Hand-over note after the visit to a dealer group that refits old masonry fireplaces in the north-eastern US.

They want a wood-burning fireplace insert: a closed heater with a glass door that slides into the open fireplace and warms the room with the help of a blower. They expect to sell 2,000 a year.

**Fitting**
- Openings are 860 mm wide and 700 mm high. The insert may take 620 mm behind the wall face and stand 300 mm in front of it, door shut.
- A round 6 in liner (152 mm outside) comes down the chimney. Its distance from the wall face varies by 65 mm between houses, and the dealer's surround panel must meet the wall in all of them.
- Old hearths fall towards the back, so the fitter must be able to level the insert.
- Mass complete: 220 kg at most. Two fitters bring it in on a stair trolley, without the loose contents.
- Some towns want combustion air from outdoors, connected on site.

**Fire**
- Takes 500 mm logs laid across.
- Gives 12 kW, turned down by one control that can never smother the fire. Chimney draft is 15 to 25 Pa.
- Meets the EPA cordwood limit of 2.5 g/h, with nothing that must be renewed every few years to stay there.
- The glass stays clear through an evening.
- Whatever burns out inside is replaced through the door, with the insert in place.

**Use**
- The door opens to 120° or more and latches with 60 N at most.
- Loads: 250 N down on any ledge in front, 200 N down on the open door's free edge, 150 N on the door's handle and on the air control, the way they work.
- The blower runs on 115 V, 60 Hz, moves 200 m³/h, and starts and stops with the heater's warmth. Live parts are reached only with a tool. It is serviced without pulling the insert out.

## Design

## How much air 12 kW needs

At 70% efficiency and 4.2 kWh/kg, 12 kW burns 4.1 kg of wood an hour. With about 10 kg of air per kg, that is 34 m³/h, or 9.5 l/s. A 15 Pa draft drives air at 5 m/s, or 3 m/s after the jet contracts, so the openings must total about 3,200 mm².

I split this. Primary air passes a 90 × 24 mm port in the floor (2,150 mm²). Secondary air leaves 96 jets of 4 mm (1,200 mm²) that no control can close.

## Choices that set the layout

| Question | Taken | Rejected | Why it loses |
|---|---|---|---|
| Burning the smoke | Four air tubes under a baffle | Catalyst | Has to be renewed |
| Firebox | Welded plate | Bolted cast panels | A 0.2 mm gap along 1 m of joint leaks 200 mm², more than the whole low-burn opening |
| Blower | In front, under the ash lip | Behind the firebox | Service means pulling out about 200 kg |
| Meeting the wall | Sliding extension | Fixed flange | Leaves up to 65 mm open |
| Air control | Pivoted damper worked by a rod | Slide fixed to the rod | Jams, see below |

The firebox is 654 mm wide. A jacket 731 mm wide stands round it, and the blower drives room air between the two. Low on each side, a duct keeps the fire's air apart from the blown air. It is open at the front, and a 140 × 48 mm knockout in the jacket leads into it for outdoor air.

## One knob beside the blower

The blower box fills the middle, so the rod runs at 307.5 mm from the centreline, while the port is in the middle. The rod's two bearings are 71 mm apart. With friction of 0.3 it jams when pushed more than 71 / (2 × 0.3) = 118 mm off its axis, so a slide 307 mm away would stick. The damper's tail brings the drive to within 72 mm.

A 27.8 mm stroke swings the damper through 18°. Pushed in, it still leaves a 14 mm hole (154 mm²). A spring washer holds the setting by friction.

Primary air then rises in both front corners and leaves at the top of the door opening, down the glass. A small jet blows into the coals.

## A lining that leaves through the door

The opening is 483 × 269 mm.

- **Tubes:** 596 mm long, in side channels whose faces are 568 mm apart. Slid 20 mm to one side, a tube clears the other channel. A tapered bayonet holds the left end. At 700 °C a tube grows 583 × 18·10⁻⁶ × 680 = 7 mm, and the free end has 24 mm.
- **Baffle:** 559 × 356 × 32 mm, lies on the tubes and goes out end first.
- **Top insulation:** 476 mm wide, passes flat. Drawn 25 mm forward, it drops past its tabs.
- **Bricks:** 30, laid dry, those of the walls behind steel retainers. They weigh 40 kg and travel separately.

## A door that pulls itself shut

The door is cast, so one pattern gives the frame, rope groove, hinge lugs and stop posts. The 16 mm rope has 13 mm of room, a squeeze of 3 mm. The handle turns 100° and runs a roller up an 18° ramp, which draws the door in by 4 mm.

A firm new rope may push back with 1 N per mm of its 1.77 m. The roller, 553 mm from the hinge, then holds 1,770 × 303 / 553 = 970 N. With friction of 0.15 the grip, 80 mm out, needs 970 × tan 26.5° × 15 / 80 = 91 N. That is over the limit, and the handle's thread adds friction: 15 mm off the axis, the load tilts the rod in its 17 mm of thread and presses with 15 / 11 of itself at both ends. A rope half as firm therefore needs 45 N for the ramp and 20 N for the thread, still too much. A flatter ramp would lower the force but draw in less, and I keep the draw for worn ropes. So the rope is bought soft, to at most 0.4 N per mm at this squeeze. The roller then holds 388 N, the ramp takes 36 N and the thread 0.15 × 388 × (1 + 2 × 15 / 11) × 6 / 80 = 16 N, together about 52 N. The rope's seal has to be tested.

## People leaning on it

- **Ash lip:** 250 N at the front edge gives 250 × 149 / 15 = 2,480 N over four M5 screws. At the lip's corner the outer screw takes 2,350 N, or 166 MPa, against 640 MPa for ISO 10642's lowest class, 8.8. The top plate's nose, 48 mm out, sees 250 × 48 / 1,667 = 7 MPa over just 100 mm of width.
- **Open door:** 200 N at the free edge and about 100 N of door put 580 N on each hinge pin, which are 257 mm apart. Bending at the collar: 580 × 11 / 44.8 = 142 MPa, under half the drawn bar's yield.
- **Handle:** 150 N bends the rod at the door's face: 150 × 99 / 136 = 109 MPa in the thread's core. The stop pin meets its cast post with 12,000 / 10.5 = 1,140 N, which is 29 MPa at the post's root; even the weakest grey iron bears 100 MPa. The rod is weakest at the stop pin's hole: there even a firm rope's 970 N, 15 mm off the axis, gives 14,550 / 47 = 310 MPa, against a yield of about 450 MPa for the bright drawn bar.
- **Air rod:** if the damper sticks, 150 N × 72 mm gives 54 MPa in the arm, which yields at 235 MPa. With the knob pushed in, the 7 mm rod takes 150 × 67.5 / 71 × 50 / 33.7 = 212 MPa just ahead of the arm's weld, under the 355 MPa that the steel keeps beside a weld.

## Blown air and live parts

The bought twin blower is rated 245 m³/h and 1.1 A. The jacket's narrowest passage is an estimated 10,600 mm², so the air runs there at 6.4 m/s. A thermal switch, pressed on the firebox by two springs, closes at 43 °C. The ash lip is the box's lid. Spring catches draw the box home, and a screw at each end keeps it there. The cord always leaves on the left, through a hole that its gland fills: a spare hole on the right, 16 × 14 mm, would admit a 12 mm finger.

## Materials and processes at 2,000 a year

This volume pays for a casting pattern and small stamping tools, but not for large dies.

| Pieces | Material | Process and what it asks |
|---|---|---|
| Firebox, ducts, channels, rails | S235; walls 5 mm, top 10, channels 3 | Laser, brake, MIG weld, paint; holes near bends drilled later |
| Jacket, blower duct | Galvanised DX51D, 1 mm | Laser, deburring, brake; the large corner rolled |
| Extension, side panels, blower box | DC01, 1 mm | Laser, deburring, brake, paint |
| Door | Cast iron | Sand cast; draft of 2°; glass seat milled |
| Glass clips, liner brackets | DC01; DX51D, 2 mm | Stamped |
| Air tubes | Stainless 304 | Sawn, drilled, notched |
| Handle and air rods | S355 bright bar | Sawn; the handle threaded and bent |
| Hinge pins, bush, knob | 11SMnPb30 | Turned |
| Grip | Maple | Turned, lacquered |

The 1 mm sheets are deburred while flat, on both faces, because a raw laser edge would cut the hands that slide the extension or draw out the blower box.

Bought: glass-ceramic pane (4 mm, 760 °C), rope, bricks, fibre boards, blower, electrical parts and fasteners.

## Order of assembly

1. Weld rails, shell, floor, front ducts, keeper, hinge blocks and lugs.
2. Weld on the top, reaching its inner seams through the open back. Add the channels and close the rear.
3. Paint. Put insulation, baffle and tubes in through the door opening.
4. Fit damper, rod and knob, then side panels and jacket.
5. Lay the bricks: rear, sides, floor.
6. Lower the glazed door onto its pins while open.
7. Screw on the ash lip, then connect the blower box, clip it in and screw it to its lugs. The liner brackets come last.

## Check against the brief

| Target | Verdict |
|---|---|
| Opening 860 × 700 | Met: 773 over the levelling nuts, 631 high |
| 620 behind the wall, 300 in front | Met: 484 to 560 behind and 260 to 184 in front, over screw heads and grip |
| 65 mm variation | Met: 76 mm of travel |
| 6 in liner | Met: 153 mm collar bore |
| Levelling | Prepared for a fall to the back: two nuts at the rear take M12 screws, which aren't in the model yet; you must tell us the greatest fall, which sets their length; a sideways slope needs shims in front |
| 220 kg | Met by the drawn volumes: about 160 kg, which goes on the stair trolley, and 40 kg of bricks |
| Outdoor air | Prepared: a knockout on each side; the ducts' open front ends must then be closed on site, by plugs still to be drawn |
| 500 mm logs | Met: 562 mm between retainers; turned by 35°, a log 120 mm thick measures 500 × cos 35° + 120 × sin 35° = 478 mm and passes the 483 mm opening |
| 12 kW and turn-down | 12 kW missed at 15 Pa by the sum: the side ducts' mouths, an estimated 1,480 mm² each, give 2,960 of the 3,200 mm² needed, with port and jets still behind them. The mouths and the openings behind them must be widened, to sizes worked out for the whole air path; turn-down to be tested |
| Never smothered | Not shown: 154 mm² in the damper and the jets' 1,200 mm² stay open, but a low burn at 15 Pa must prove that they keep the fire alight |
| 2.5 g/h, clear glass | To be tested, as is how long tubes, baffle and rope keep the limit |
| Renewal through the door | Met for tubes, baffle, insulation and bricks; missed for the steel retainers, the tabs and the hood of the jet in the coals, which are welded in and must become detachable, by a fixing still to be tried in the heat; air channels and flue deflector are welded in too, and must follow if they run above about 550 °C, where mild steel scales fast |
| Door 120° | Met: about 175° once built in |
| Latch 60 N | Met by the sum: about 52 N with a new rope at its limit of 0.4 N per mm |
| Loads | Met, as worked above |
| Supply 115 V, 60 Hz | Met: blower rated 115 V, 60 Hz; its 1.1 A is under the control's 2.5 A |
| 200 m³/h | To be tested in place; rated 245 |
| Starts and stops with warmth | To be tested |
| Live parts only with a tool | Met: the widest way in is the 10 mm gap behind the blower's cover, too narrow for a 12 mm finger; the box is screwed on, and the fuse's cap needs a screwdriver |
| Blower service in place | Met: two screws, two catches and the firebox's earth lead |

One more weak spot: the thermal switch's pressed-in studs need a trial of their grip in 1 mm sheet.

To the buyer: the model that follows does not yet include the changes to air openings, retainers, tabs and jet hood, nor the levelling screws and duct plugs. All of them hold up its release, because your targets depend on them.

design.py (build123d, millimetres) builds the pieces and their assembly, and ends with product, the parts list, where each made piece names the folder of its shop programs. Its other words: bodies: what moves as one, the first standing still; joins: how the copies of a body hold; joints: a tree, each at 0 in the pose drawn; after: joints that move first; holds_by: the pair that keeps a setting, or hand, or load; lifts_off: kept on by its weight, or free to be pulled out; stops: copies that meet at the end of a range; loops: pins that close a linkage; springs: their two ends; cables: drawn only; order: each copy with the way it comes from, and how far; show: about six seconds of the product at work; along: threaded on before the wire is fixed; in_place: wound, tied or threaded where it sits; carries: the load of its use; yearly: how many are made in a year; spec: the ratings, loads, sizes and flows of such a product; turn: leaves its place by turning. Part 1 of 2:

FILE: design.py
"""Wood-burning fireplace insert: a welded, brick-lined firebox in an air jacket, with a cast door and a blower."""

from math import copysign, cos, radians, sin, tan

from build123d import *

# Names in X count from the middle, in Y from the firebox's front face, in Z from the hearth.

SIDES = (-1, 1)
PLATE, STRAP, TAB, SHEET = 5, 3, 2, 1  # gauges
PILOT, CLEAR = 3.7, 5.5  # holes for 4.8 tapping screws
WASHER, LOCK_WASHER = 1.6, 0.5  # ISO 7089; DIN 6797 and DIN 137 A, pressed flat
FIT, SEAM = 0.5, 0.2  # play between plates, and at folded corners

# Firebox
BOX_X, BOX_Y, BOX_BEND = 327, 558, 6
WALL_X, WALL_Y = BOX_X - PLATE, BOX_Y - PLATE
TOP_X, TOP_Y, TOP_Z, TOP_T = 353, 564, 591, 10
NOSE_Y, NOSE_L, NOSE_ANGLE, NOSE_BEND, NOSE_R = -12, 40, 25, 12, 16
ROOF_Z = TOP_Z - TOP_T
FLOOR_Z, TENON_X, TENON_W = 87, 160, 30  # tenons set the floor's height in front and rear wall
OPENING_X, OPENING_Z, NOTCH_Z = 241.5, (177, 446), (312, 379)  # door opening and latch notch
MOUTH_X, MOUTH_Z = 217, 66  # opening for the blower
FLUE_Y, FLUE_D, THROAT_D, COLLAR_T, COLLAR_H = 404, 153, 140, 4, 32  # takes a 6 in liner
THROAT_NOTCH, THROAT_NOTCHES = (12, 8), 3
FOOT_X, FOOT_Y = (291, 352), -20
LEVEL_Y, LEVEL_NUT = 497, (12, 19, 10)  # DIN 934 M12, welded on by a corner; takes a DIN 479 square-head screw
LEVEL_OUT = LEVEL_NUT[1] / 2 / cos(radians(30))

# Air ducts and lining
RISER_X, RISER_Y, RISER_GATE = 270, 61, (28, 60)
SILL_Z, WASH_Z = (168, 153), (429, 505)  # front edge and knee
HOOD_W, HOOD_D, HOOD_H, HOOD_JET, HOOD_FEED = 60, 30, 64, (8, 48), (16, 35)  # holes by diameter and height
CHANNEL_W, CROSS_W, CHANNEL_D, CHANNEL_Y, CHANNEL_Z = 76, 64, 38, 150, 435  # a tube passes between channel and bricks
WEB_X, WEB_Y = WALL_X - CHANNEL_D, WALL_Y - CHANNEL_D
TUBE_D, TUBE_WALL, TUBE_L, TUBE_PITCH, TUBES = 25, 1.5, 596, 95, 4
TUBE_Y, TUBE_Z, TUBE_SLOPE, TUBE_PLAY = 183, 440, 2, 0.8
JETS, JET_D, JET_PITCH, JET_DIP = 24, 4, 22, 20
BAYONET_W, BAYONET_TURN, BAYONET_X = 6, 30, -WEB_X - STRAP / 2
KEYWAY_W, KEYWAY_END = (4.1, 2.5), 8  # tapers: twisted home with pliers, it is 0.08 tight on the channel's key
BAFFLE, BAFFLE_LEAD = (559, 356, 32), 26
BOARD_X, BOARD_Y, BOARD_T, BOARD_PLAY = 238, (125, 520), 13, 2  # passes the door opening flat
BOARD_TAB, BOARD_TAB_Y, BOARD_SLIDE = 20, (195, 450), 25  # drawn forward, the board drops past its tabs
VEE_Y, VEE_X, VEE_H = 233, 98, 77  # flue deflector
BRICK_L, BRICK_T, WIDE, NARROW, SLIM, SHORT = 229, 32, 114, 102, 51, 184
RETAINER, RETAINER_Z = (60, 114, STRAP), 357  # reaches past the top course and laps the upright bricks by 16
RETAINER_Y = [TUBE_Y + i * TUBE_PITCH for i in (0.5, 2.5)]  # between the tubes, which tilt down to come out
ENTRY_X, ENTRY_Y, SIDE_JOINT = 245, sum(RETAINER_Y) / 2, 5  # where upright bricks pass the retainers, and room for the last to swing in

# Door; its heights count from its lower edge, its depths outward from the firebox
DOOR_X, DOOR_H, DOOR_Z, CROWN_R, SHOULDER, DOOR_R = 288, 396, 128, 1120, 7, 12
DOOR_BACK, PARTING, DOOR_FACE, DRAFT = 3, 16, 27, 2
FRAME_W, RECESS_IN, RECESS_OUT, RECESS_DEEP, BOSS_D = 50, 8, 17, 2, 22
OVERLAY_HOLES = [(s * x, y) for s in SIDES for x, y in ((258, 107), (258, 259), (127, 28), (127, 361))]
OVERLAY_THREAD = 5  # short screws plug these holes from behind while no overlay is fitted
ROPE_D, GROOVE_INSET, GROOVE_R, GROOVE_W, GROOVE_DEEP, RIB_INSET = 16, 10.5, 25, 12, 10, 21
GLASS_T, GLASS_LAP, TAPE_T, TAPE_GIVE, POCKET_LAP = 4, 6.5, 1.5, 0.5, 9
POCKET_R, STOCK = 4, 1.5  # the seats of glass and clips are milled, which sets the tape's squeeze
LEDGE = PARTING - GLASS_T - 2 * TAPE_T - SHEET
CLIP_W, CLIP_REACH, CLIP_HEEL, CLIP_DEEP, CLIP_OUT, CLIP_X, CLIP_H, CLIP_ANGLE = 19, 14, 7, 11, 16, 100, (85, 281), 5
HINGE_X, LUG_H, LUGS, DOOR_SWING = -303, 33, (45, 302), 197
BLOCK_W, BLOCK_H, BLOCK_R = 18, 30, 8
PIN_D, PIN_L, PIN_PLAY, SHANK_D, SHANK_PLAY, ECCENTRIC, PIN_SLOT, PIN_EDGE = 8, 24, 0.3, 10, 0.1, 1, 1.5, 0.8
WAIST_D, WAIST_W, PIN_COLLAR = 8, 4.5, (14, 1.6)

# Handle and latch
HANDLE_X, HANDLE_Z, HANDLE_D = 260.5, 341, 12.7  # 1/2 in bar
HANDLE_PITCH = 1.27  # 1/2-20 UNF, which leaves a thick core round the two cross pins
HANDLE_OUT, HANDLE_BEND, HANDLE_R, HANDLE_LEAN = 87, 65, 22, 45
GRIP_AT, GRIP_L, GRIP_D, GRIP_R, GRIP_WELL = 50, 76, (22, 32), 3, (14, 8)
HANDLE_THREAD, GRIP_BORE, GRIP_HOLE, GRIP_THREAD = 54, (12.9, 60), 6.6, 15
AXLE_D, AXLE_L, AXLE_SCREW = 6, 30, (5, 6)  # an ISO 2341 clevis pin right through the rod, and its set screw
ROLLER_D, ROLLER_L, ROLLER_BORE, ROLLER_CROWN = 12, 17, 6.2, 20
LATCH_Y, LATCH_TIP, LATCH_TURN = 2 * PLATE + ROLLER_D / 2 + 0.2, 26, 100
KEEPER_X, KEEPER_H, KEEPER_GAP = -24, 50, (-8, 12)  # from the handle's axis
RAMP_Z, RAMP_L, RAMP_ANGLE, RAMP_CORNER = 7, 19, 18, (9, 13)  # draws the door in by 4
STOP_D, STOP_L, STOP_REACH, STOP_Y, STOP_LEAN = 5, 18, 13, -2.5, 90 - LATCH_TURN / 2
POST_D, POST_H = 13, 9.5  # the stop pin meets one post when latched and the other when open
POST_OUT = (POST_D + STOP_D - POST_H * tan(radians(DRAFT))) / 2 / sin(radians(STOP_LEAN))

# Air control
ROD_X, ROD_Z, ROD_D = 307.5, 60, 7
KNOB_Y, KNOB_L, KNOB_D, KNOB_CONE, KNOB_EDGE, KNOB_SCREW = -40, 25, (12, 20), 21, 1, 8
ROD_L, KNOB_BORE = 145, (7.1, 17)
PORT_X, PORT_Y, LOW_BURN_D = 45, (18, 42), 14
PIVOT, TAIL, TAIL_W, TAIL_CRANK, SWING = (150, 48), 90, 20, (25, 60), 18
WAVE_GAP = 0.9  # for a DIN 137 A8 washer, 0.5 thick and 1.7 high when free
PIVOT_D, BUSH_D, BUSH_BORE, BUSH_L, BUSH_FLANGE = 8, 7.7, 5.2, STRAP + WAVE_GAP, (17, 2.5)
ARM_FOOT, LINK_HOLE, GUIDE_H, GUIDE_SCREWS = 40, 5.3, 36, (16, 32)
STROKE = TAIL * sin(radians(SWING))
ARM_Z, GUIDE_Y = ROD_Z + ROD_D / 2, PLATE + ARM_FOOT + STROKE
TAIL_Z = ARM_Z + 2 * STRAP + 0.5
LINK = (PIVOT[0] + TAIL * cos(radians(SWING)), PIVOT[1] - STROKE)

# Jacket, extension and side panels
JACKET_X, JACKET_Y, JACKET_Z, JACKET_R, UPSTAND = 365.5, (127, 586), 614, 25, 13
INNER_X = JACKET_X - SHEET
FLANGE = 20
TOP_SCREWS = [(273 + 91 * i, 603) for i in range(4)]
REAR_SCREWS = [(576, 48 + 127 * i) for i in range(5)]
RAIL_SCREWS = [(159 + 129 * i, 11) for i in range(4)]
RAIL_NUT = (9, 9, 4.2)  # DIN 928 M5, welded behind the rail's flange
BACK_SCREWS = [(167 * i, 603) for i in range(-2, 3)]
KNOCKOUT_Y, KNOCKOUT_Z, KNOCKOUT, KNOCKOUT_HOLES = 354, 47, (140, 48), (156, 45)
DUCT_X, DUCT_H = 201, 40
BRACKET_W, BRACKET_L, BRACKET_H, BRACKET_R, BRACKET_SCREW_R, BRACKET_ANGLES = 19, 38, 17, 81, 110, (-36, 0, 36)
LINER_HOLE = (4, 12)
BOLT_Y, EXTENSION_Y, EXTENSION_Z, JOGGLE = 150, 106, 85, 6
FACEPLATE_X, FACEPLATE_Y, FACEPLATE_Z = 295, 113, (154, 460)
EXTENSION_L, EXTENSION_TRAVEL = 155, 76
BOLT_L, CLAMP_WASHER, CLAMP_NUT = 16, (6.4, 17, 3), (6, 10, 9)  # the nut stands 6 below the band, for a flat spanner
INLET_Y, INLET_Z = 120, EXTENSION_Z - FIT  # mouth and roof of the inlet ducts
PANEL_X, PANEL_Y, PANEL_H = 351, (11, 27, 116), 576
PANEL_STUD_Y, PANEL_STUDS, STUD_FLANGE = 128, 480, (13, 2)

# Ash lip and blower
LIP_X, LIP_D, LIP_Z, LIP_T, LIP_R = 295.5, 149, 111, 6, 13
BAR_X, BAR_H, BAR_SCREWS = 215, 30, [127 * (i - 1.5) for i in range(4)]
HOUSING_X, HOUSING_D, HOUSING_Z = 289, 129, (3, 108)
LOUVRES, LOUVRE, LOUVRE_PITCH, LOUVRE_AT = 8, (76, 4), 8, (-74, 67)
AIR_MARKS, AIR_MARK_Z = ((-26, 8), (-17, 5), (-10, 3)), 73
CORD_AT, HOUSING_SCREW = (-65, 20), (-9, 39)
HOUSING_LUG, HOUSING_LUG_L, HOUSING_MITRE = 12, 22, 50
COVER_X, COVER_Z, COVER_GAP = 279, (22, 105), 10
VENTS, VENT, VENT_PITCH, FOOT_INSET = 3, (110, 50), 125, 15
COVER_STUDS = [(s * 205, z) for s in SIDES for z in (45, 82)]
FAN_AT, FAN_D, FAN_X, OUTLET_Z = (-62, 56), 92, (45, 165), (10, 40)
FAN_SCREWS = [(s * 178, z) for s in SIDES for z in (16, 53)]
CATCH_W, CATCH_Z, CATCH_SCREWS, CATCH_EDGE = 16, 24, (62, 74), 12.4
CATCH_LEAF = [(0, 52), (7, 3), (15, -5), (0.5, -30)]  # root, foot of the ramp, hump and lead-in
SPEED_AT, FUSE_AT, SWITCH_AT, SWITCH_D, SWITCH_STUDS = (-90, 60), (-45, 60), (-252, 85), 25.4, 39.7
SWITCH_CUP, SPRING_D, SPRING_WIRE, SPRING_L, SPRING_FREE = 4, 6, 0.5, 9, 14  # springs press the switch on the firebox, level with the floor
EARTH_AT, BOND_AT = ((-235, -35), (-215, -35)), (-245, 40)
PLUG_AT = (-390, 330, 10)

# Places that several pieces share
DOOR = Pos(0, 0, DOOR_Z) * Rot(90, 0, 0)
HANDLE = Pos(HANDLE_X, 0, HANDLE_Z)
LEVER = Pos(0, -HANDLE_OUT, 0) * Rot(0, -HANDLE_LEAN, 0) * Rot(90 + HANDLE_BEND, 0, 0)
LATCH = Rot(0, -HANDLE_LEAN, 0) * Pos(0, LATCH_Y, 0)
STOP = Rot(0, -STOP_LEAN, 0) * Pos(0, STOP_Y, 0)
TUBE_ROW = Pos(0, TUBE_Y, TUBE_Z) * Rot(-TUBE_SLOPE, 0, 0)
TUBE_PLACES = [TUBE_ROW * Pos(0, i * TUBE_PITCH, 0) * Rot(90 + JET_DIP + TUBE_SLOPE, 0, 0) for i in range(TUBES)]
CLIP_PLACES = [Pos(s * (OPENING_X + CLIP_OUT), h) * Rot(0, 0, 90 * s) for s in SIDES for h in CLIP_H]
CLIP_PLACES += [Pos(s * CLIP_X, FRAME_W - CLIP_OUT) for s in SIDES]
CLIP_PLACES += [Pos(0, DOOR_H - CROWN_R) * Rot(0, 0, 180 + s * CLIP_ANGLE) * Pos(0, FRAME_W - CLIP_OUT - CROWN_R) for s in SIDES]


def folded(plane, start, end, t, points, r=None):
    """A bent sheet from start to end across the plane. The metal lies left of the points; the inside radius is r, or else t."""
    near = [Vector(p) for p in points]
    lefts = [Vector(0, 0, 1).cross(b - a).normalized() for a, b in zip(near, near[1:])]
    far = [p + (m + n) * t / (1 + m.dot(n)) for p, m, n in zip(near, lefts[:1] + lefts, lefts + lefts[-1:])]
    with BuildPart() as sheet:
        with BuildSketch(plane.offset(start)):
            Polygon(*near, *far[::-1], align=None)
        extrude(amount=end - start)
        for p, q, m, n in zip(near[1:], far[1:], lefts, lefts[1:]):
            for corner, more in zip((q, p) if m.cross(n).Z > 0 else (p, q), (0, t)):
                fillet(edges().sort_by_distance(plane.offset((start + end) / 2).from_local_coords(corner))[0], (r or t) + more)
    return sheet.part


def u_shape(half, web, tips):
    return [(-half, tips), (-half, web), (half, web), (half, tips)][:: 1 if tips > web else -1]


def span(x0, x1, y0, y1, r=0, mode=Mode.ADD):
    """A rectangle by its edges, in the open sketch."""
    with Locations(((x0 + x1) / 2, (y0 + y1) / 2)):
        if r:
            RectangleRounded(abs(x1 - x0), abs(y1 - y0), r, mode=mode)
        else:
            Rectangle(abs(x1 - x0), abs(y1 - y0), mode=mode)


def circles(d, *centres, mode=Mode.ADD):
    with Locations(*centres):
        Circle(d / 2, mode=mode)


def round_bar(d, z0, z1, mode=Mode.ADD):
    with Locations((0, 0, (z0 + z1) / 2)):
        Cylinder(d / 2, abs(z1 - z0), mode=mode)


# ---- Firebox


def floor_slots(mode=Mode.ADD):
    with Locations(*[(s * TENON_X, FLOOR_Z - PLATE / 2) for s in SIDES]):
        Rectangle(TENON_W + FIT, PLATE + FIT, mode=mode)


def make_shell():
    with BuildPart() as shell:
        add(folded(Plane.XY, STRAP, ROOF_Z, PLATE, u_shape(BOX_X, 0, WALL_Y), BOX_BEND))
        with BuildSketch(Plane.XZ):
            floor_slots()
            span(-OPENING_X, OPENING_X, *OPENING_Z, 3)
            span(0, RISER_X, *NOTCH_Z, 3)
            RectangleRounded(2 * MOUTH_X, 2 * MOUTH_Z, 3)
            circles(ROD_D + 0.4, (ROD_X, ROD_Z))
            circles(5, *[(x, LIP_Z - BAR_H / 2) for x in BAR_SCREWS])
            circles(4, BOND_AT)
        extrude(amount=-PLATE, mode=Mode.SUBTRACT)
        with BuildSketch(Plane.YZ), Locations((KNOCKOUT_Y, KNOCKOUT_Z)):
            RectangleRounded(*KNOCKOUT, 5)  # inlets for combustion air
        extrude(amount=BOX_X, both=True, mode=Mode.SUBTRACT)
        with BuildSketch(Plane.YZ):
            circles(CLEAR, *[(GUIDE_Y + y, ROD_Z) for y in GUIDE_SCREWS])
        extrude(amount=BOX_X, mode=Mode.SUBTRACT)
    return shell.part


def make_rear_wall():
    """Lies on the shell's ends, and leaves a nook for the weld."""
    low = STRAP + SHEET + FIT
    with BuildPart() as wall:
        with BuildSketch(Plane.XZ):
            span(-WALL_X - PLATE / 2, WALL_X + PLATE / 2, low, ROOF_Z)
            RectangleRounded(2 * MOUTH_X, 2 * (low + DUCT_H), 3, mode=Mode.SUBTRACT)
            floor_slots(Mode.SUBTRACT)
        extrude(amount=PLATE)
    return wall.part


def make_floor():
    with BuildPart() as floor:
        with BuildSketch():
            span(FIT - WALL_X, WALL_X - FIT, PLATE, WALL_Y)
            fillet(vertices().group_by(Axis.Y)[0], BOX_BEND)
            with Locations(*[(s * TENON_X, BOX_Y / 2) for s in SIDES]):
                Rectangle(TENON_W, BOX_Y - 2)
            span(-PORT_X, PORT_X, *PORT_Y, 3, Mode.SUBTRACT)
            with Locations((0, WALL_Y - CHANNEL_D / 2)):
                RectangleRounded(CHANNEL_W - 16, CHANNEL_D - 16, 3, mode=Mode.SUBTRACT)
            circles(5, PIVOT, mode=Mode.SUBTRACT)
        extrude(amount=-PLATE)
    return floor.part


def make_top_plate():
    tip = Vector(NOSE_Y, 0) + Vector(-NOSE_L, 0).rotate(Axis.Z, NOSE_ANGLE)
    with BuildPart() as top:
        add(folded(Plane.YZ, -TOP_X, TOP_X, TOP_T, [(TOP_Y, 0), (NOSE_Y, 0), tip], NOSE_BEND))
        fillet(faces().sort_by(Axis.Y)[0].edges().sort_by(SortBy.LENGTH)[:2], NOSE_R)
        with BuildSketch(), Locations((0, FLUE_Y)):
            Circle(THROAT_D / 2)
            with PolarLocations(THROAT_D / 2, THROAT_NOTCHES, 90):
                Rectangle(*THROAT_NOTCH)
        extrude(amount=-TOP_T, mode=Mode.SUBTRACT)
    return top.part


def make_flue_collar():
    return ring(FLUE_D, FLUE_D + 2 * COLLAR_T, COLLAR_H)


def make_flue_deflector():
    return folded(Plane.XY, -VEE_H, 0, PLATE, [(-VEE_X, VEE_X), (0, 0), (VEE_X, VEE_X)])


def make_right_rail():
    with BuildPart() as rail:
        add(folded(Plane.XZ, -BOX_Y, -JACKET_Y[0], STRAP, [(FOOT_X[0], 0), (INNER_X, 0), (INNER_X, FLANGE)]))
        with BuildSketch():
            span(*FOOT_X, FOOT_Y, BOX_Y, 6)
        extrude(amount=STRAP)
        with BuildSketch(Plane.YZ):
            circles(CLEAR, *RAIL_SCREWS)
        extrude(amount=INNER_X, mode=Mode.SUBTRACT)
    return rail.part


def make_left_rail():
    return mirror(make_right_rail(), Plane.YZ)


def make_right_inlet():
    """Walls the fire's air off from the blower's, from the open front of the jacket to behind the knockout. The extension rides on it."""
    with BuildPart() as inlet:
        add(folded(Plane.YZ, BOX_X, INNER_X, TAB, [(LEVEL_Y, STRAP), (LEVEL_Y, INLET_Z), (INLET_Y, INLET_Z)]))
        with BuildSketch(Plane.XZ):
            span(INNER_X - STRAP - FIT, INNER_X, 0, FLANGE + FIT)
        extrude(amount=-LEVEL_Y, mode=Mode.SUBTRACT)
        fillet(edges().filter_by(Axis.Y).group_by(Axis.Z)[0], STRAP)
        with BuildSketch():
            span(INNER_X - JOGGLE, INNER_X, 0, JACKET_Y[0])
        extrude(amount=INLET_Z, mode=Mode.SUBTRACT)
    return inlet.part


def make_left_inlet():
    return mirror(make_right_inlet(), Plane.YZ)


def make_front_riser():
    """Fits either corner. The gates at its ends open to the sill duct and the air wash."""
    half, depth = (ROOF_Z - FLOOR_Z) / 2, RISER_Y - PLATE
    with BuildPart() as riser:
        add(folded(Plane.XY, -half, half, PLATE, [(WALL_X - RISER_X, depth), (0, depth), (0, 0)]))
        with BuildSketch(Plane.YZ), Locations((0, -half), (0, half)):
            RectangleRounded(2 * RISER_GATE[0], 2 * RISER_GATE[1], 3)
        extrude(amount=PLATE, mode=Mode.SUBTRACT)
    return riser.part


def make_sill_duct():
    with BuildPart() as sill:
        add(folded(Plane.YZ, -RISER_X, RISER_X, PLATE, [(RISER_Y, 0), (RISER_Y, SILL_Z[1] - FLOOR_Z), (PLATE + 1.3, SILL_Z[0] - FLOOR_Z)]))
        with BuildSketch(Plane.XZ):
            circles(HOOD_FEED[0], (0, HOOD_FEED[1]))
        extrude(amount=-RISER_Y, mode=Mode.SUBTRACT)
    return sill.part


def make_pilot_hood():
    """A box on the sill duct, its corners welded shut. The jet blows into the coals, above the floor bricks."""
    half, bend = HOOD_W / 2, 2 * STRAP
    with BuildPart() as hood:
        add(folded(Plane.XY, 0, HOOD_H - bend, STRAP, u_shape(half, HOOD_D, 0)))
        add(folded(Plane.YZ, bend - half, half - bend, STRAP, [(HOOD_D, 0), (HOOD_D, HOOD_H), (0, HOOD_H)]))
        with BuildSketch(Plane.XZ):
            span(-half, half, HOOD_H - STRAP, HOOD_H)
            for s in SIDES:
                span(s * half, s * (half - STRAP), 0, HOOD_H - STRAP - SEAM)
        extrude(amount=bend - HOOD_D)
        with Locations(Pos(0, 0, HOOD_JET[1]) * Rot(90, 0, 0)):
            Hole(HOOD_JET[0] / 2)
    return hood.part


def make_air_wash():
    """Leaves a slot under the upper edge of the door opening, which turns the air down the glass."""
    depth = RISER_Y - 2 * PLATE
    return folded(Plane.YZ, -RISER_X, RISER_X, PLATE, [(depth, 0), (depth, WASH_Z[1] - ROOF_Z), (0, WASH_Z[0] - ROOF_Z)])

def channel(plane, start, end, width=CHANNEL_W):
    return folded(plane, start, end, STRAP, u_shape(width / 2, 0, CHANNEL_D))


def make_rear_riser():
    return channel(Plane.XY, 0, CHANNEL_Z - CHANNEL_W / 2 - FLOOR_Z)


def make_rear_channel():
    with BuildPart() as duct:
        add(channel(Plane.ZY, -WEB_X, WEB_X, CROSS_W))
        with BuildSketch(), Locations((0, CHANNEL_D)):
            RectangleRounded(CHANNEL_W - 2 * STRAP, CHANNEL_D, 3)
        extrude(amount=-CHANNEL_W, mode=Mode.SUBTRACT)
    return duct.part

def side_channel(keyed):
    """A folded tab closes the front end; its corners are welded shut."""
    inside = CHANNEL_W / 2 - STRAP - 0.3
    with BuildPart() as duct:
        add(channel(Plane.ZX, CHANNEL_Y + 2 * STRAP, WALL_Y))
        add(folded(Plane.XY, 3 * STRAP - CHANNEL_W / 2, CHANNEL_W / 2 - 3 * STRAP, STRAP, [(0, WALL_Y), (0, CHANNEL_Y), (CHANNEL_D, CHANNEL_Y)]))
        with BuildSketch(Plane.XZ.offset(-CHANNEL_Y)):
            span(2 * STRAP, CHANNEL_D, -inside, inside)
        extrude(amount=-STRAP)
        with BuildSketch(Plane.YZ):
            with Locations((WALL_Y, 0)):
                RectangleRounded(2 * (CHANNEL_D - STRAP), CHANNEL_W - 32, 3)
            with Locations(*[Pos(p.position.Y, p.position.Z - CHANNEL_Z) for p in TUBE_PLACES]):
                Circle((TUBE_D + TUBE_PLAY) / 2)
                if keyed:
                    with PolarLocations(TUBE_D / 2, 1, 180 + JET_DIP - BAYONET_TURN / 2):
                        Rectangle(5, 4, mode=Mode.SUBTRACT)
        extrude(amount=STRAP, mode=Mode.SUBTRACT)
    return duct.part


def make_right_channel():
    return side_channel(keyed=False)


def make_left_channel():
    return mirror(side_channel(keyed=True), Plane.YZ)


def make_air_tube():
    entry, wide, narrow = -BAYONET_W / 2, KEYWAY_W[0] / 2, KEYWAY_W[1] / 2
    with BuildPart() as tube:
        with BuildSketch(Plane.YZ):
            Circle(TUBE_D / 2)
            Circle(TUBE_D / 2 - TUBE_WALL, mode=Mode.SUBTRACT)
        extrude(amount=TUBE_L / 2, both=True)
        with BuildSketch():
            with GridLocations(JET_PITCH, 0, JETS, 1):
                Circle(JET_D / 2)
            span(-TUBE_L / 2, BAYONET_X, -BAYONET_W, 0)
            with Locations((BAYONET_X, 0)):
                circles(BAYONET_W, (0, entry))
                Polygon((-wide, entry), (wide, entry), (narrow, KEYWAY_END), (-narrow, KEYWAY_END), align=None)
                circles(2 * narrow, (0, KEYWAY_END))
        extrude(amount=TUBE_D, mode=Mode.SUBTRACT)
    return tube.part


def make_brick_retainer():
    return slab(*RETAINER)


def make_board_tab():
    drop = BOARD_T + BOARD_PLAY
    return folded(Plane.XZ, -BOARD_TAB / 2, BOARD_TAB / 2, STRAP, [(0, 0), (0, -drop), (-BOARD_TAB, -drop)])


def make_keeper():
    """Lies in the corner of front plate and riser. The roller rises behind its ramp and comes to rest on the flat."""
    tip = Vector(0, RAMP_Z) + Vector(0, -RAMP_L).rotate(Axis.Z, -RAMP_ANGLE)
    with BuildPart() as keeper:
        add(folded(Plane.YZ, KEEPER_X, RISER_X - HANDLE_X, PLATE, [tip, (0, RAMP_Z), (0, KEEPER_H)]))
        with BuildSketch(Plane.XZ):  # the rod passes here, and the unlatched roller by the ramp's cut corner
            span(KEEPER_GAP[0], KEEPER_H, -KEEPER_H, KEEPER_GAP[1], 3)
        extrude(amount=RAMP_L, mode=Mode.SUBTRACT)
        end = faces().sort_by(Axis.Z)[0]
        chamfer(end.edges().sort_by(Axis.X)[-1], *RAMP_CORNER, reference=end)
    return keeper.part


def make_hinge_block():
    with BuildPart() as block:
        with BuildSketch():
            span(-BLOCK_W / 2, BLOCK_W / 2, -BLOCK_W / 2, PARTING)
            fillet(vertices().group_by(Axis.Y)[0], BLOCK_R)
        extrude(amount=-BLOCK_H)
        Hole(SHANK_D / 2)
        with BuildSketch(Plane.YZ):
            circles(4, (0, -BLOCK_H / 2))
        extrude(amount=-BLOCK_W, mode=Mode.SUBTRACT)
    return block.part


def make_hinge_pin():
    """The upper end is eccentric: turning the pin by its slot aligns the door. The collar lies on the block and carries the lug."""
    with BuildPart() as pin:
        round_bar(SHANK_D - SHANK_PLAY, -BLOCK_H, 0)
        round_bar(PIN_COLLAR[0], 0, PIN_COLLAR[1])
        with Locations((-ECCENTRIC, 0)):
            round_bar(PIN_D - PIN_PLAY, 0, PIN_L)
        ends = edges().filter_by(GeomType.CIRCLE).sort_by(Axis.Z)
        chamfer([ends[0], ends[-1]], PIN_EDGE)
        with Locations((0, 0, -(BLOCK_H + WAIST_W) / 2)):
            add(ring(WAIST_D, SHANK_D, WAIST_W), mode=Mode.SUBTRACT)
        with Locations((0, 0, -BLOCK_H)):
            Box(SHANK_D, PIN_SLOT, 2 * PIN_SLOT, mode=Mode.SUBTRACT)
    return pin.part


# ---- Door


def arch(inset, r):
    """The door's outline: upright sides, straight shoulders and a round crown."""
    x = DOOR_X - inset
    peak = DOOR_H - CROWN_R + (CROWN_R - inset) / cos(radians(SHOULDER))
    y = peak - x * tan(radians(SHOULDER))
    with BuildSketch() as outline:
        Polygon((-x, inset), (x, inset), (x, y), (0, peak), (-x, y), align=None)
        fillet(vertices().sort_by(Axis.Y)[:4], r)
        fillet(vertices().sort_by(Axis.Y)[-1], CROWN_R - inset)
    return outline.sketch


def window(lap, r=3):
    with BuildSketch() as outline:
        span(-OPENING_X - lap, OPENING_X + lap, FRAME_W - lap, DOOR_H)
        circles(2 * (CROWN_R - FRAME_W + lap), (0, DOOR_H - CROWN_R), mode=Mode.INTERSECT)
        fillet(vertices(), r)
    return outline.sketch


def glass_pocket(stock=0, draft=0):
    with BuildPart() as pocket:
        with BuildSketch(Plane.XY.offset(DOOR_BACK)):
            add(window(POCKET_LAP - stock, POCKET_R))
        extrude(amount=PARTING - DOOR_BACK - stock, taper=draft)
        fillet(faces().sort_by(Axis.Z)[-1].edges(), 2)
    return pocket.part


def door_casting():
    front, back = DOOR_FACE - PARTING, PARTING - DOOR_BACK
    with BuildPart() as lug:
        with BuildSketch():
            span(-front, -DOOR_X - HINGE_X + DOOR_R, 0, LUG_H)
        extrude(amount=front, both=True, taper=DRAFT / 2)
        with BuildSketch(Plane.XZ):
            SlotCenterPoint((FRAME_W, 0), (0, 0), 2 * front)
        extrude(amount=-LUG_H, mode=Mode.INTERSECT)
    with BuildPart() as door:
        with BuildSketch(Plane.XY.offset(PARTING)):
            add(arch(0, DOOR_R))
        extrude(amount=back, both=True, taper=DRAFT)
        split(bisect_by=Plane.XY.offset(DOOR_FACE), keep=Keep.BOTTOM)
        fillet(faces().sort_by(Axis.Z)[-1].edges(), front)
        with Locations(*[(HINGE_X, h, PARTING) for h in LUGS]):
            add(lug.part)
        with BuildSketch(Plane.XY.offset(DOOR_FACE)):
            add(window(0))
        extrude(amount=-front - STOCK, taper=DRAFT, mode=Mode.SUBTRACT)
        fillet(faces().sort_by(Axis.Z)[-1].inner_wires()[0].edges(), 3)
        with BuildSketch(Plane.XY.offset(DOOR_FACE)):  # recess for the overlay
            add(arch(RECESS_OUT, 3))
            add(window(RECESS_IN), mode=Mode.SUBTRACT)
            circles(BOSS_D, (HANDLE_X, HANDLE_Z - DOOR_Z))
        extrude(amount=-RECESS_DEEP, mode=Mode.SUBTRACT)
        with BuildSketch(Plane.XY.offset(DOOR_BACK)):  # ledge for the clips
            add(arch(RIB_INSET, 15))
        extrude(amount=LEDGE - DOOR_BACK, taper=DRAFT, mode=Mode.SUBTRACT)
        fillet(faces(Select.LAST).sort_by(Axis.Z)[-1].outer_wire().edges(), 2)
        with Locations((HANDLE_X, HANDLE_Z - DOOR_Z, LEDGE)):  # flat for the tap
            Cone(HANDLE_D / 2 + 1, HANDLE_D / 2 + 0.5, LEDGE, align=(Align.CENTER, Align.CENTER, Align.MAX), mode=Mode.SUBTRACT)
        for d, height, taper in ((POST_D, POST_H, DRAFT), (POST_D + 2, 2, 45)):  # stop posts and their roots
            with BuildSketch(Plane.XY.offset(LEDGE)):
                circles(d, *[(HANDLE_X, HANDLE_Z - DOOR_Z + s * POST_OUT) for s in SIDES])
            extrude(amount=-height, taper=taper)
        add(glass_pocket(STOCK, DRAFT), mode=Mode.SUBTRACT)
        with BuildSketch(Plane.YZ), Locations((GROOVE_INSET, DOOR_BACK + GROOVE_DEEP)):  # groove for the rope
            Trapezoid(GROOVE_W, GROOVE_DEEP + 1, 90 - DRAFT, align=(Align.CENTER, Align.MAX))
            fillet(vertices().group_by(Axis.Y)[-1], 5)
        sweep(path=arch(GROOVE_INSET, GROOVE_R).wire(), mode=Mode.SUBTRACT)
    return door.part


def make_door():
    with BuildPart() as door:
        add(door_casting())
        add(glass_pocket(), mode=Mode.SUBTRACT)
        with Locations(*OVERLAY_HOLES):
            Hole(OVERLAY_THREAD / 2)
        with Locations((HANDLE_X, HANDLE_Z - DOOR_Z)):
            Hole(HANDLE_D / 2)
        with BuildSketch(Plane.XY.offset(LEDGE)):
            circles(4, *CLIP_PLACES)
        extrude(amount=CLIP_DEEP, mode=Mode.SUBTRACT)
        with BuildSketch(Plane.XZ):
            circles(PIN_D, (HINGE_X, PARTING))
        extrude(amount=-DOOR_H, mode=Mode.SUBTRACT)
    return door.part


def make_glass():
    with BuildPart() as glass:
        extrude(window(GLASS_LAP), GLASS_T / 2, both=True)
    return glass.part


def make_glass_tape():
    with BuildPart() as tape:
        extrude(window(GLASS_LAP + TAPE_T + TAPE_GIVE) - window(0), GLASS_T / 2 + TAPE_T + TAPE_GIVE, both=True)
        add(make_glass(), mode=Mode.SUBTRACT)
    return tape.part


def make_door_rope():
    # round as bought; drawn at its free height and pressed to the groove's width
    with BuildPart() as rope:
        with BuildSketch(Plane.YZ), Locations((GROOVE_INSET, 0)):
            SlotOverall(ROPE_D, GROOVE_W - 0.5, rotation=90)
        sweep(path=arch(GROOVE_INSET, GROOVE_R).wire())
    return rope.part


def make_glass_frame():
    with BuildPart() as frame:
        with BuildSketch():
            add(window(POCKET_LAP - 0.5) - window(-2))
            split(bisect_by=Plane.YZ.offset(0.1))
        extrude(amount=SHEET / 2, both=True)
    return frame.part


def make_glass_clip():
    with BuildPart() as clip:
        with BuildSketch():
            span(-CLIP_W / 2, CLIP_W / 2, -CLIP_HEEL, CLIP_REACH, 2)
        extrude(amount=-TAB)
        Hole(4.5 / 2)
    return clip.part


def make_handle_rod():
    end = LEVER * Pos(0, 0, GRIP_AT + GRIP_BORE[1])
    with BuildPart() as rod:
        with BuildLine():
            FilletPolyline((0, LATCH_TIP, 0), LEVER.position, end.position, radius=HANDLE_R)
        with BuildSketch(Plane.XZ.offset(-LATCH_TIP)):
            Circle(HANDLE_D / 2)
        sweep()
        with Locations(end):
            Hole(3, GRIP_THREAD)
        with Locations(LATCH):
            Hole(AXLE_D / 2, HANDLE_D)
        with BuildSketch(Plane.XZ.offset(-LATCH_TIP)):
            Circle(AXLE_SCREW[0] / 2)
        extrude(amount=LATCH_TIP - LATCH_Y, mode=Mode.SUBTRACT)
        with Locations(STOP):
            Hole(STOP_D / 2, HANDLE_D)
    return rod.part


def make_grip():
    with BuildPart() as grip:
        Cone(GRIP_D[0] / 2, GRIP_D[1] / 2, GRIP_L, align=(Align.CENTER, Align.CENTER, Align.MIN))
        fillet(edges().sort_by(Axis.Z)[-1], GRIP_R)
        round_bar(GRIP_BORE[0], 0, GRIP_BORE[1], Mode.SUBTRACT)
        with Locations((0, 0, GRIP_L)):
            CounterBoreHole(GRIP_HOLE / 2, GRIP_WELL[0] / 2, GRIP_WELL[1])
    return grip.part


def make_latch_roller():
    """Barrel-shaped, so that it bears on the ramp's face at every angle."""
    with BuildPart() as roller:
        with BuildSketch(Plane.XZ):
            span(ROLLER_BORE / 2, ROLLER_D, -ROLLER_L / 2, ROLLER_L / 2)
            circles(2 * ROLLER_CROWN, Pos(ROLLER_D / 2 - ROLLER_CROWN, 0) * Rot(0, 0, 180), mode=Mode.INTERSECT)
        revolve(axis=Axis.Z)
    return roller.part


# ---- Air control


def make_damper():
    """The blade covers the port but for the low-burn hole; the tail is cranked down to the arm."""
    near, far, edge = PORT_X + 10 - PIVOT[0], -PORT_X - 10 - PIVOT[0], PORT_Y[0] - 6 - PIVOT[1]
    half, drop = TAIL_W / 2, TAIL_Z - (FLOOR_Z - PLATE)
    with BuildPart() as damper:
        add(folded(Plane.XZ, -half, half, STRAP, [(TAIL + half, drop), (TAIL_CRANK[1], drop), (TAIL_CRANK[0], 0), (near, 0)]))
        fillet(edges().filter_by(Axis.Z).group_by(Axis.X)[-1], 8)
        with BuildSketch():
            Polygon((far, half), (far, edge), (near, edge), (0, -half), (0, half), align=None)
            fillet(vertices().group_by(Axis.X)[0], 3)
        extrude(amount=-STRAP)
        with BuildSketch():
            Circle(PIVOT_D / 2)
            circles(LINK_HOLE, (TAIL, 0))
            circles(LOW_BURN_D, (-PIVOT[0], sum(PORT_Y) / 2 - PIVOT[1]))
        extrude(amount=drop - STRAP, mode=Mode.SUBTRACT)
    return damper.part


def make_pivot_bush():
    with BuildPart() as bush:
        round_bar(BUSH_D, -BUSH_L, 0)
        round_bar(BUSH_FLANGE[0], -BUSH_L - BUSH_FLANGE[1], -BUSH_L)
        Hole(BUSH_BORE / 2)
    return bush.part


def make_air_rod():
    with BuildPart() as rod:
        round_bar(ROD_D, 0, ROD_L)
    return rod.part


def make_air_arm():
    """Its foot stops on the front plate and on the guide, and is welded at its rear half, where the rod bends least."""
    x, y = LINK[0] - ROD_X, LINK[1] - PLATE
    with BuildPart() as arm:
        with BuildSketch():
            span(-8, 8, 0, ARM_FOOT, 2)
            span(x - 12, 0, y - TAIL_W / 2, y + TAIL_W / 2, 3)
            with Locations((x + 2, y)):
                SlotCenterToCenter(8, LINK_HOLE, mode=Mode.SUBTRACT)
        extrude(amount=STRAP)
    return arm.part


def make_rod_guide():
    x = ROD_X - WALL_X
    with BuildPart() as guide:
        add(folded(Plane.XY, -GUIDE_H / 2, GUIDE_H / 2, TAB, [(x - 11, 0), (0, 0), (0, GUIDE_SCREWS[1] + 9)]))
        with Locations(Pos(x, 0, 0) * Rot(90, 0, 0)):
            Hole(ROD_D / 2 + 0.2)
        with Locations(*[Pos(0, y, 0) * Rot(0, 90, 0) for y in GUIDE_SCREWS]):
            Hole(PILOT / 2)
    return guide.part


def make_air_knob():
    small, large = KNOB_D[0] / 2, KNOB_D[1] / 2
    with BuildPart() as knob:
        with BuildSketch(Plane.XZ):
            Polygon((0, 0), (small, 0), (large, KNOB_CONE), (large, KNOB_L - KNOB_EDGE), (large - KNOB_EDGE, KNOB_L), (0, KNOB_L), align=None)
        revolve(axis=Axis.Z)
        round_bar(KNOB_BORE[0], 0, KNOB_BORE[1], Mode.SUBTRACT)
        with BuildSketch(Plane.YZ):
            circles(4, (0, KNOB_SCREW))
        extrude(amount=large, mode=Mode.SUBTRACT)
    return knob.part


# ---- Jacket


def make_jacket_side():
    with BuildPart() as side:
        with BuildSketch(Plane.YZ):
            span(*JACKET_Y, 0, JACKET_Z)
            fillet(vertices().group_by(Axis.X)[-1].sort_by(Axis.Y)[0], JACKET_R)
        extrude(amount=SHEET / 2, both=True)
        with BuildSketch(Plane.YZ):
            with Locations((KNOCKOUT_Y, KNOCKOUT_Z)):  # knockout for outside air, on two tabs
                Rectangle(*KNOCKOUT)
                Rectangle(KNOCKOUT[0] - 3, KNOCKOUT[1] - 3, mode=Mode.SUBTRACT)
                Rectangle(2, KNOCKOUT[1], mode=Mode.SUBTRACT)
                with GridLocations(*KNOCKOUT_HOLES, 2, 2):
                    Circle(PILOT / 2)
            circles(CLEAR, *TOP_SCREWS, *REAR_SCREWS, *RAIL_SCREWS)
            span(LEVEL_Y - 7, LEVEL_Y + 7, 0, FLANGE - 3)  # passes the levelling nut
        extrude(amount=SHEET, both=True, mode=Mode.SUBTRACT)
    return side.part


def make_jacket_top():
    front, rear, flat = JACKET_Y[0], JACKET_Y[1] - SHEET, INNER_X - 3 * SHEET
    with BuildPart() as top:
        add(folded(Plane.YZ, -flat, flat, SHEET, [(rear, -FLANGE), (rear, 0), (front + SHEET, 0), (front + SHEET, UPSTAND)]))
        fillet(edges().filter_by(Axis.Y).group_by(Axis.Z)[-1], 3)
        add(folded(Plane.XZ, FLANGE - rear, FLANGE / 2 - TOP_SCREWS[0][0], SHEET, u_shape(INNER_X, 0, -FLANGE)))
        with BuildSketch():
            circles(FLUE_D + 2 * COLLAR_T + 4, (0, FLUE_Y))
            circles(PILOT, *[Pos(0, FLUE_Y) * Rot(0, 0, a) * Pos(0, -BRACKET_SCREW_R) for a in (-90, *BRACKET_ANGLES, 90)])
            circles(6.2, (0, BOLT_Y))
        extrude(amount=-SHEET, mode=Mode.SUBTRACT)
        with Locations(*[Pos(0, y, z - JACKET_Z) * Rot(0, 90, 0) for y, z in TOP_SCREWS]):
            Hole(PILOT / 2)
        with Locations(*[Pos(x, rear, z - JACKET_Z) * Rot(90, 0, 0) for x, z in BACK_SCREWS]):
            Hole(PILOT / 2)
    return top.part


def make_jacket_back():
    """Back and bottom in one; the bottom slides in on the rails."""
    rear, height, flat = JACKET_Y[1], JACKET_Z - STRAP - SHEET, INNER_X - 3 * SHEET
    with BuildPart() as back:
        add(folded(Plane.YZ, -flat, flat, SHEET, [(0, 0), (rear, 0), (rear, height)], JACKET_R - SHEET))
        add(folded(Plane.XY, JACKET_R + 8, height - FLANGE, SHEET, u_shape(INNER_X, rear, rear - FLANGE)))
        with BuildSketch():
            for s in SIDES:
                span(s * (WALL_X - 8), s * JACKET_X, 0, BOX_Y + 1)
                span(s * (MOUTH_X - 1), s * JACKET_X, 0, 2 * PLATE)
        extrude(amount=SHEET, mode=Mode.SUBTRACT)
        with Locations(*[Pos(x, rear, z - STRAP) * Rot(90, 0, 0) for x, z in BACK_SCREWS]):
            Hole(CLEAR / 2)
        with Locations(*[Pos(0, y, z - STRAP) * Rot(0, 90, 0) for y, z in REAR_SCREWS]):
            Hole(PILOT / 2)
    return back.part


def make_blower_duct():
    """Two ears shut the rear wall's notch beside it, and keep blown air from the fire."""
    with BuildPart() as duct:
        add(folded(Plane.YZ, DUCT_X + 3 * SHEET, MOUTH_X - 1, SHEET, [(0, 0), (BOX_Y + SHEET, 0), (BOX_Y + SHEET, DUCT_H)]))
        with BuildSketch(Plane.XZ.offset(-BOX_Y)):
            span(DUCT_X - SHEET, MOUTH_X + STRAP, 2.5 * SHEET, DUCT_H + STRAP)
        extrude(amount=-SHEET)
        mirror(about=Plane.YZ)
        add(folded(Plane.XZ, SHEET + SEAM - BOX_Y, 0, SHEET, [(MOUTH_X - 1, SHEET), *u_shape(DUCT_X, DUCT_H, SHEET), (1 - MOUTH_X, SHEET)]))
        with Locations(*[Pos(0, y, CATCH_Z - STRAP - SHEET) * Rot(0, 90, 0) for y in CATCH_SCREWS]):
            Hole(PILOT / 2)
    return duct.part

def make_extension():
    """Slides inside the jacket, its legs on the inlet ducts. Its front band is joggled inward to take the faceplate."""
    x, low = INNER_X - 0.3, EXTENSION_Z - JACKET_Z + SHEET
    step, rear = JACKET_Y[0], EXTENSION_Y + EXTENSION_L
    band = [(rear, 0), (step + 2 * JOGGLE, 0), (step, -JOGGLE), (EXTENSION_Y, -JOGGLE)]
    corner = JOGGLE + SHEET + 0.3
    with BuildPart() as extension:
        add(folded(Plane.XY, low, -corner, SHEET, [(x + inset, y) for y, inset in reversed(band)]))
        mirror(about=Plane.YZ)
        add(folded(Plane.XZ, -rear, -step - 3 * JOGGLE, SHEET, u_shape(x, 0, low)))
        add(folded(Plane.YZ, corner - x, x - corner, SHEET, band))
        with BuildSketch():
            circles(6, *[(s * FACEPLATE_X, FACEPLATE_Y) for s in SIDES])
            with Locations((0, BOLT_Y + EXTENSION_TRAVEL / 2)):
                SlotOverall(EXTENSION_TRAVEL + 6, 6.6, rotation=90)
        extrude(amount=low, mode=Mode.SUBTRACT)
        with BuildSketch(Plane.YZ), Locations(*[(FACEPLATE_Y, z - JACKET_Z + SHEET) for z in FACEPLATE_Z]):
            SlotOverall(19, 6, rotation=90)
        extrude(amount=x, both=True, mode=Mode.SUBTRACT)
    return extension.part


def make_side_panel():
    """Fits either side."""
    out, (nose, knee, rear), flange = PANEL_X - BOX_X, PANEL_Y, STUD_FLANGE[1] + SHEET
    with BuildPart() as panel:
        add(folded(Plane.XY, -PANEL_H / 2, PANEL_H / 2, SHEET, [(2, nose), (out, knee), (out, rear), (flange, rear), (flange, PANEL_STUD_Y + 11)]))
        with BuildSketch(Plane.YZ):
            circles(7, *[(PANEL_STUD_Y, s * PANEL_STUDS / 2) for s in SIDES])
            with Locations(*[(INLET_Y - FIT, s * (STRAP + PANEL_H / 2 - INLET_Z + TAB / 2)) for s in SIDES]):  # for the inlet duct
                Rectangle(2 * FLANGE, 2 * TAB, align=(Align.MIN, Align.CENTER))
        extrude(amount=flange, mode=Mode.SUBTRACT)
    return panel.part


def make_liner_bracket():
    with BuildPart() as bracket:
        add(folded(Plane.YZ, -BRACKET_W / 2, BRACKET_W / 2, TAB, [(-BRACKET_L, 0), (0, 0), (0, BRACKET_H)]))
        with Locations((0, BRACKET_R - BRACKET_SCREW_R)):
            Hole(CLEAR / 2)
        with Locations(Pos(0, 0, LINER_HOLE[1]) * Rot(90, 0, 0)):
            Hole(LINER_HOLE[0] / 2)
    return bracket.part


# ---- Ash lip and blower


def make_ash_lip():
    with BuildPart() as lip:
        with BuildSketch():
            span(-LIP_X, LIP_X, -LIP_D, 0)
            fillet(vertices().group_by(Axis.Y)[0], LIP_R)
        extrude(amount=LIP_T)
    return lip.part


def make_lip_bar():
    with BuildPart() as bar:
        Box(2 * BAR_X, BAR_H, LIP_T, align=(Align.CENTER, Align.CENTER, Align.MAX))
        with Locations(*[(x, 0) for x in BAR_SCREWS]):
            CounterSinkHole(5.5 / 2, 11.3 / 2, counter_sink_angle=90)
    return bar.part


def make_housing_lug():
    """Its mitred end steers the blower housing in; it then carries the housing by a screw."""
    half = HOUSING_LUG / 2
    lead = half * tan(radians(HOUSING_MITRE))
    with BuildPart() as lug:
        with BuildSketch():
            Polygon((half, 0), (-half, 0), (-half, -HOUSING_LUG_L - lead), (half, lead - HOUSING_LUG_L), align=None)
        extrude(amount=half, both=True)
        with Locations(Pos(0, HOUSING_SCREW[0], 0) * Rot(0, 90, 0)):
            Hole(2)
    return lug.part


def make_blower_housing():
    """A tray with welded corners. The ash lip is its lid, and a screw at each end keeps it there."""
    (low, high), flat = HOUSING_Z, HOUSING_X - 2 * SHEET
    with BuildPart() as housing:
        add(folded(Plane.YZ, -flat, flat, SHEET, [(-HOUSING_D, high), (-HOUSING_D, low), (0, low), (0, high)]))
        add(folded(Plane.XZ, 2 * SHEET, HOUSING_D - 2 * SHEET, SHEET, u_shape(HOUSING_X, low, high)))
        with BuildSketch(Plane.XZ, Plane.XZ.offset(HOUSING_D - SHEET)):
            span(-HOUSING_X, HOUSING_X, low + 4 * SHEET, high)
        extrude(amount=SHEET)
        with BuildSketch(Plane.YZ.offset(-HOUSING_X), Plane.YZ.offset(HOUSING_X - SHEET)):
            span(SHEET + SEAM - HOUSING_D, -SHEET - SEAM, low + 4 * SHEET, high)
        extrude(amount=SHEET)
        with BuildSketch(Plane.YZ.offset(HOUSING_X)):  # louvres and air marks
            with Locations(LOUVRE_AT), GridLocations(0, LOUVRE_PITCH, 1, LOUVRES):
                SlotOverall(*LOUVRE)
            for y, d in AIR_MARKS:
                circles(d, (y, AIR_MARK_Z))
        extrude(amount=-SHEET, mode=Mode.SUBTRACT)
        with BuildSketch(Plane.YZ.offset(-HOUSING_X)):  # cord, fuse and speed control
            circles(16.2, CORD_AT)
            circles(12.2, FUSE_AT)
            circles(10.2, SPEED_AT)
        extrude(amount=SHEET, mode=Mode.SUBTRACT)
        with BuildSketch(Plane.XZ.offset(HOUSING_D)):  # inlets behind the cover
            with Locations((0, sum(COVER_Z) / 2)), GridLocations(VENT_PITCH, 0, VENTS, 1):
                RectangleRounded(*VENT, 3)
            circles(4.5, *COVER_STUDS)
        extrude(amount=-SHEET, mode=Mode.SUBTRACT)
        with BuildSketch(Plane.XZ):  # outlets, and windows for catches, lugs, lip bar, thermal switch and the firebox's earth
            for s in SIDES:
                span(s * FAN_X[0], s * FAN_X[1], *OUTLET_Z, 1)
                span(s * DUCT_X, s * (DUCT_X + CATCH_EDGE), CATCH_Z - CATCH_W / 2 - 2, CATCH_Z + CATCH_W / 2 + 2)
                with Locations((s * HOUSING_X, HOUSING_SCREW[1])):
                    RectangleRounded(2 * FLANGE, 2 * HOUSING_LUG, 2)
            with Locations(BOND_AT):
                SlotOverall(44, 22, rotation=90)
            with Locations((0, LIP_Z)):
                RectangleRounded(2 * BAR_X + 14, 2 * BAR_H + 4, 2)
            circles(4.5, *FAN_SCREWS)
            with Locations(SWITCH_AT):
                Circle(SWITCH_D / 2 + 0.3)
                circles(4, *[(s * SWITCH_STUDS / 2, 0) for s in SIDES])
        extrude(amount=SHEET, mode=Mode.SUBTRACT)
        with Locations(*EARTH_AT):
            Hole(2)
        with BuildSketch(Plane.YZ), Locations(HOUSING_SCREW):
            SlotOverall(6.5, 4.5, rotation=90)
        extrude(amount=HOUSING_X, both=True, mode=Mode.SUBTRACT)
    return housing.part


def make_blower_cover():
    with BuildPart() as cover:
        with BuildSketch(Plane.XZ):
            span(-COVER_X, COVER_X, *COVER_Z, 4)
        extrude(amount=TAB)
    return cover.part


def make_blower_catch():
    """The leaf leans away from the duct, so that it has room to spring; its ramp draws the housing onto the firebox."""
    with BuildPart() as catch:
        add(folded(Plane.XY, -CATCH_W / 2, CATCH_W / 2, SHEET, [(0, CATCH_SCREWS[1] + 7), *CATCH_LEAF], 4 * SHEET))
        with Locations(*[Pos(0, y, 0) * Rot(0, 90, 0) for y in CATCH_SCREWS]):
            Hole(CLEAR / 2)
    return catch.part


def make_switch_spring():
    return ring(SPRING_D - 2 * SPRING_WIRE, SPRING_D, SPRING_L)


# ---- Bought parts


def slab(*size):
    with BuildPart() as block:
        Box(*size, align=(Align.CENTER, Align.CENTER, Align.MIN))
    return block.part


def ring(bore, d, h):
    with BuildPart() as part:
        round_bar(d, 0, h)
        Hole(bore / 2)
    return part.part


def stepped(*steps):
    """A round part from (diameter, from, to) steps along z."""
    with BuildPart() as part:
        for step in steps:
            round_bar(*step)
    return part.part


def nut(d, flats, h):
    with BuildPart() as part:
        with BuildSketch():
            RegularPolygon(flats / 2, 6, major_radius=False)
        extrude(amount=h)
        Hole(d / 2)
    return part.part


def pan_screw(d, length, head, h):
    with BuildPart() as screw:
        add(stepped((head, 0, h), (d, -length, 0)))
        fillet(edges().sort_by(Axis.Z)[-1], h / 2)
        with Locations((0, 0, h)), PolarLocations(0, 2, angular_range=180):
            Box(d, d / 5, h, mode=Mode.SUBTRACT)
    return screw.part


def socket_screw(d, length, head=0):
    """A set screw or, with a head, a countersunk screw."""
    with BuildPart() as screw:
        round_bar(d, -length, 0)
        if head:
            Cone(d / 2, head / 2, (head - d) / 2, align=(Align.CENTER, Align.CENTER, Align.MAX))
        with BuildSketch():
            RegularPolygon(d / 4, 6, major_radius=False)
        extrude(amount=-d / 2, mode=Mode.SUBTRACT)
    return screw.part


def make_levelling_nut():
    with BuildPart() as part:
        round_bar(2 * LEVEL_OUT + 1, 0, LEVEL_NUT[2])
        chamfer(edges().filter_by(GeomType.CIRCLE), 1.8)
        add(nut(*LEVEL_NUT), mode=Mode.INTERSECT)
    return part.part


def make_rail_nut():
    with BuildPart() as part:
        add(slab(*RAIL_NUT))
        Hole(2.5)
    return part.part


def make_insulation():
    clear = VEE_X + 15
    with BuildPart() as board:
        with BuildSketch():
            span(-BOARD_X, BOARD_X, *BOARD_Y)
            circles(FLUE_D + 17, (0, FLUE_Y), mode=Mode.SUBTRACT)
            with Locations((0, VEE_Y + VEE_X)):
                RegularPolygon(clear, 4, mode=Mode.SUBTRACT)
                span(-clear, clear, 0, BOARD_SLIDE + PLATE, mode=Mode.SUBTRACT)
            with Locations(*[(s * BOARD_X, y + BOARD_SLIDE) for s in SIDES for y in BOARD_TAB_Y]):
                Rectangle(2 * (BOARD_TAB + BOARD_PLAY), BOARD_TAB + 2 * BOARD_PLAY, mode=Mode.SUBTRACT)
        extrude(amount=BOARD_T)
    return board.part


def make_blower():
    """Two scrolls and the motor on one flange."""
    with BuildPart() as blower:
        with BuildSketch(Plane.XZ):
            span(0, FAN_X[1] + 22, 6, 62)
            circles(4, *FAN_SCREWS, mode=Mode.SUBTRACT)
        extrude(amount=4)
        with BuildSketch(Plane.YZ):
            span(FAN_AT[0] - 32, 0, FAN_AT[1] - 30, FAN_AT[1] + 20)
        extrude(amount=25)
        for wall, mode in ((0, Mode.ADD), (1, Mode.SUBTRACT)):
            with BuildSketch(Plane.YZ.offset(FAN_X[0] + wall)):
                circles(FAN_D - 2 * wall, FAN_AT)
                span(FAN_AT[0], 0, OUTLET_Z[0] + wall, OUTLET_Z[1] - wall)
            extrude(amount=FAN_X[1] - FAN_X[0] - 2 * wall, mode=mode)
        with Locations(Pos(0, *FAN_AT) * Rot(0, 90, 0)):
            round_bar(FAN_D - 28, *FAN_X, Mode.SUBTRACT)
            Hole(3.05)
        mirror(about=Plane.YZ)
    return blower.part


def make_blower_wheels():
    with BuildPart() as wheels:
        round_bar(6, 0, sum(FAN_X) / 2)
        round_bar(FAN_D - 20, sum(FAN_X) / 2, sum(FAN_X) / 2 + 1)
        with BuildSketch(Plane.XY.offset(FAN_X[0] + 4)), PolarLocations(FAN_D / 2 - 14, 12):
            Rectangle(7, 1)
        extrude(amount=FAN_X[1] - FAN_X[0] - 8)
        mirror(about=Plane.XY)
    return wheels.part


def make_speed_control():
    with BuildPart() as control:
        Box(48, 36, 24, align=(Align.CENTER, Align.CENTER, Align.MAX))
        add(ring(6.1, 10, 8))
    return control.part


def make_speed_knob():
    with BuildPart() as knob:
        round_bar(24, 0, 13)
        fillet(edges().sort_by(Axis.Z)[-1], 2)
        round_bar(6, 0, 10, Mode.SUBTRACT)
    return knob.part
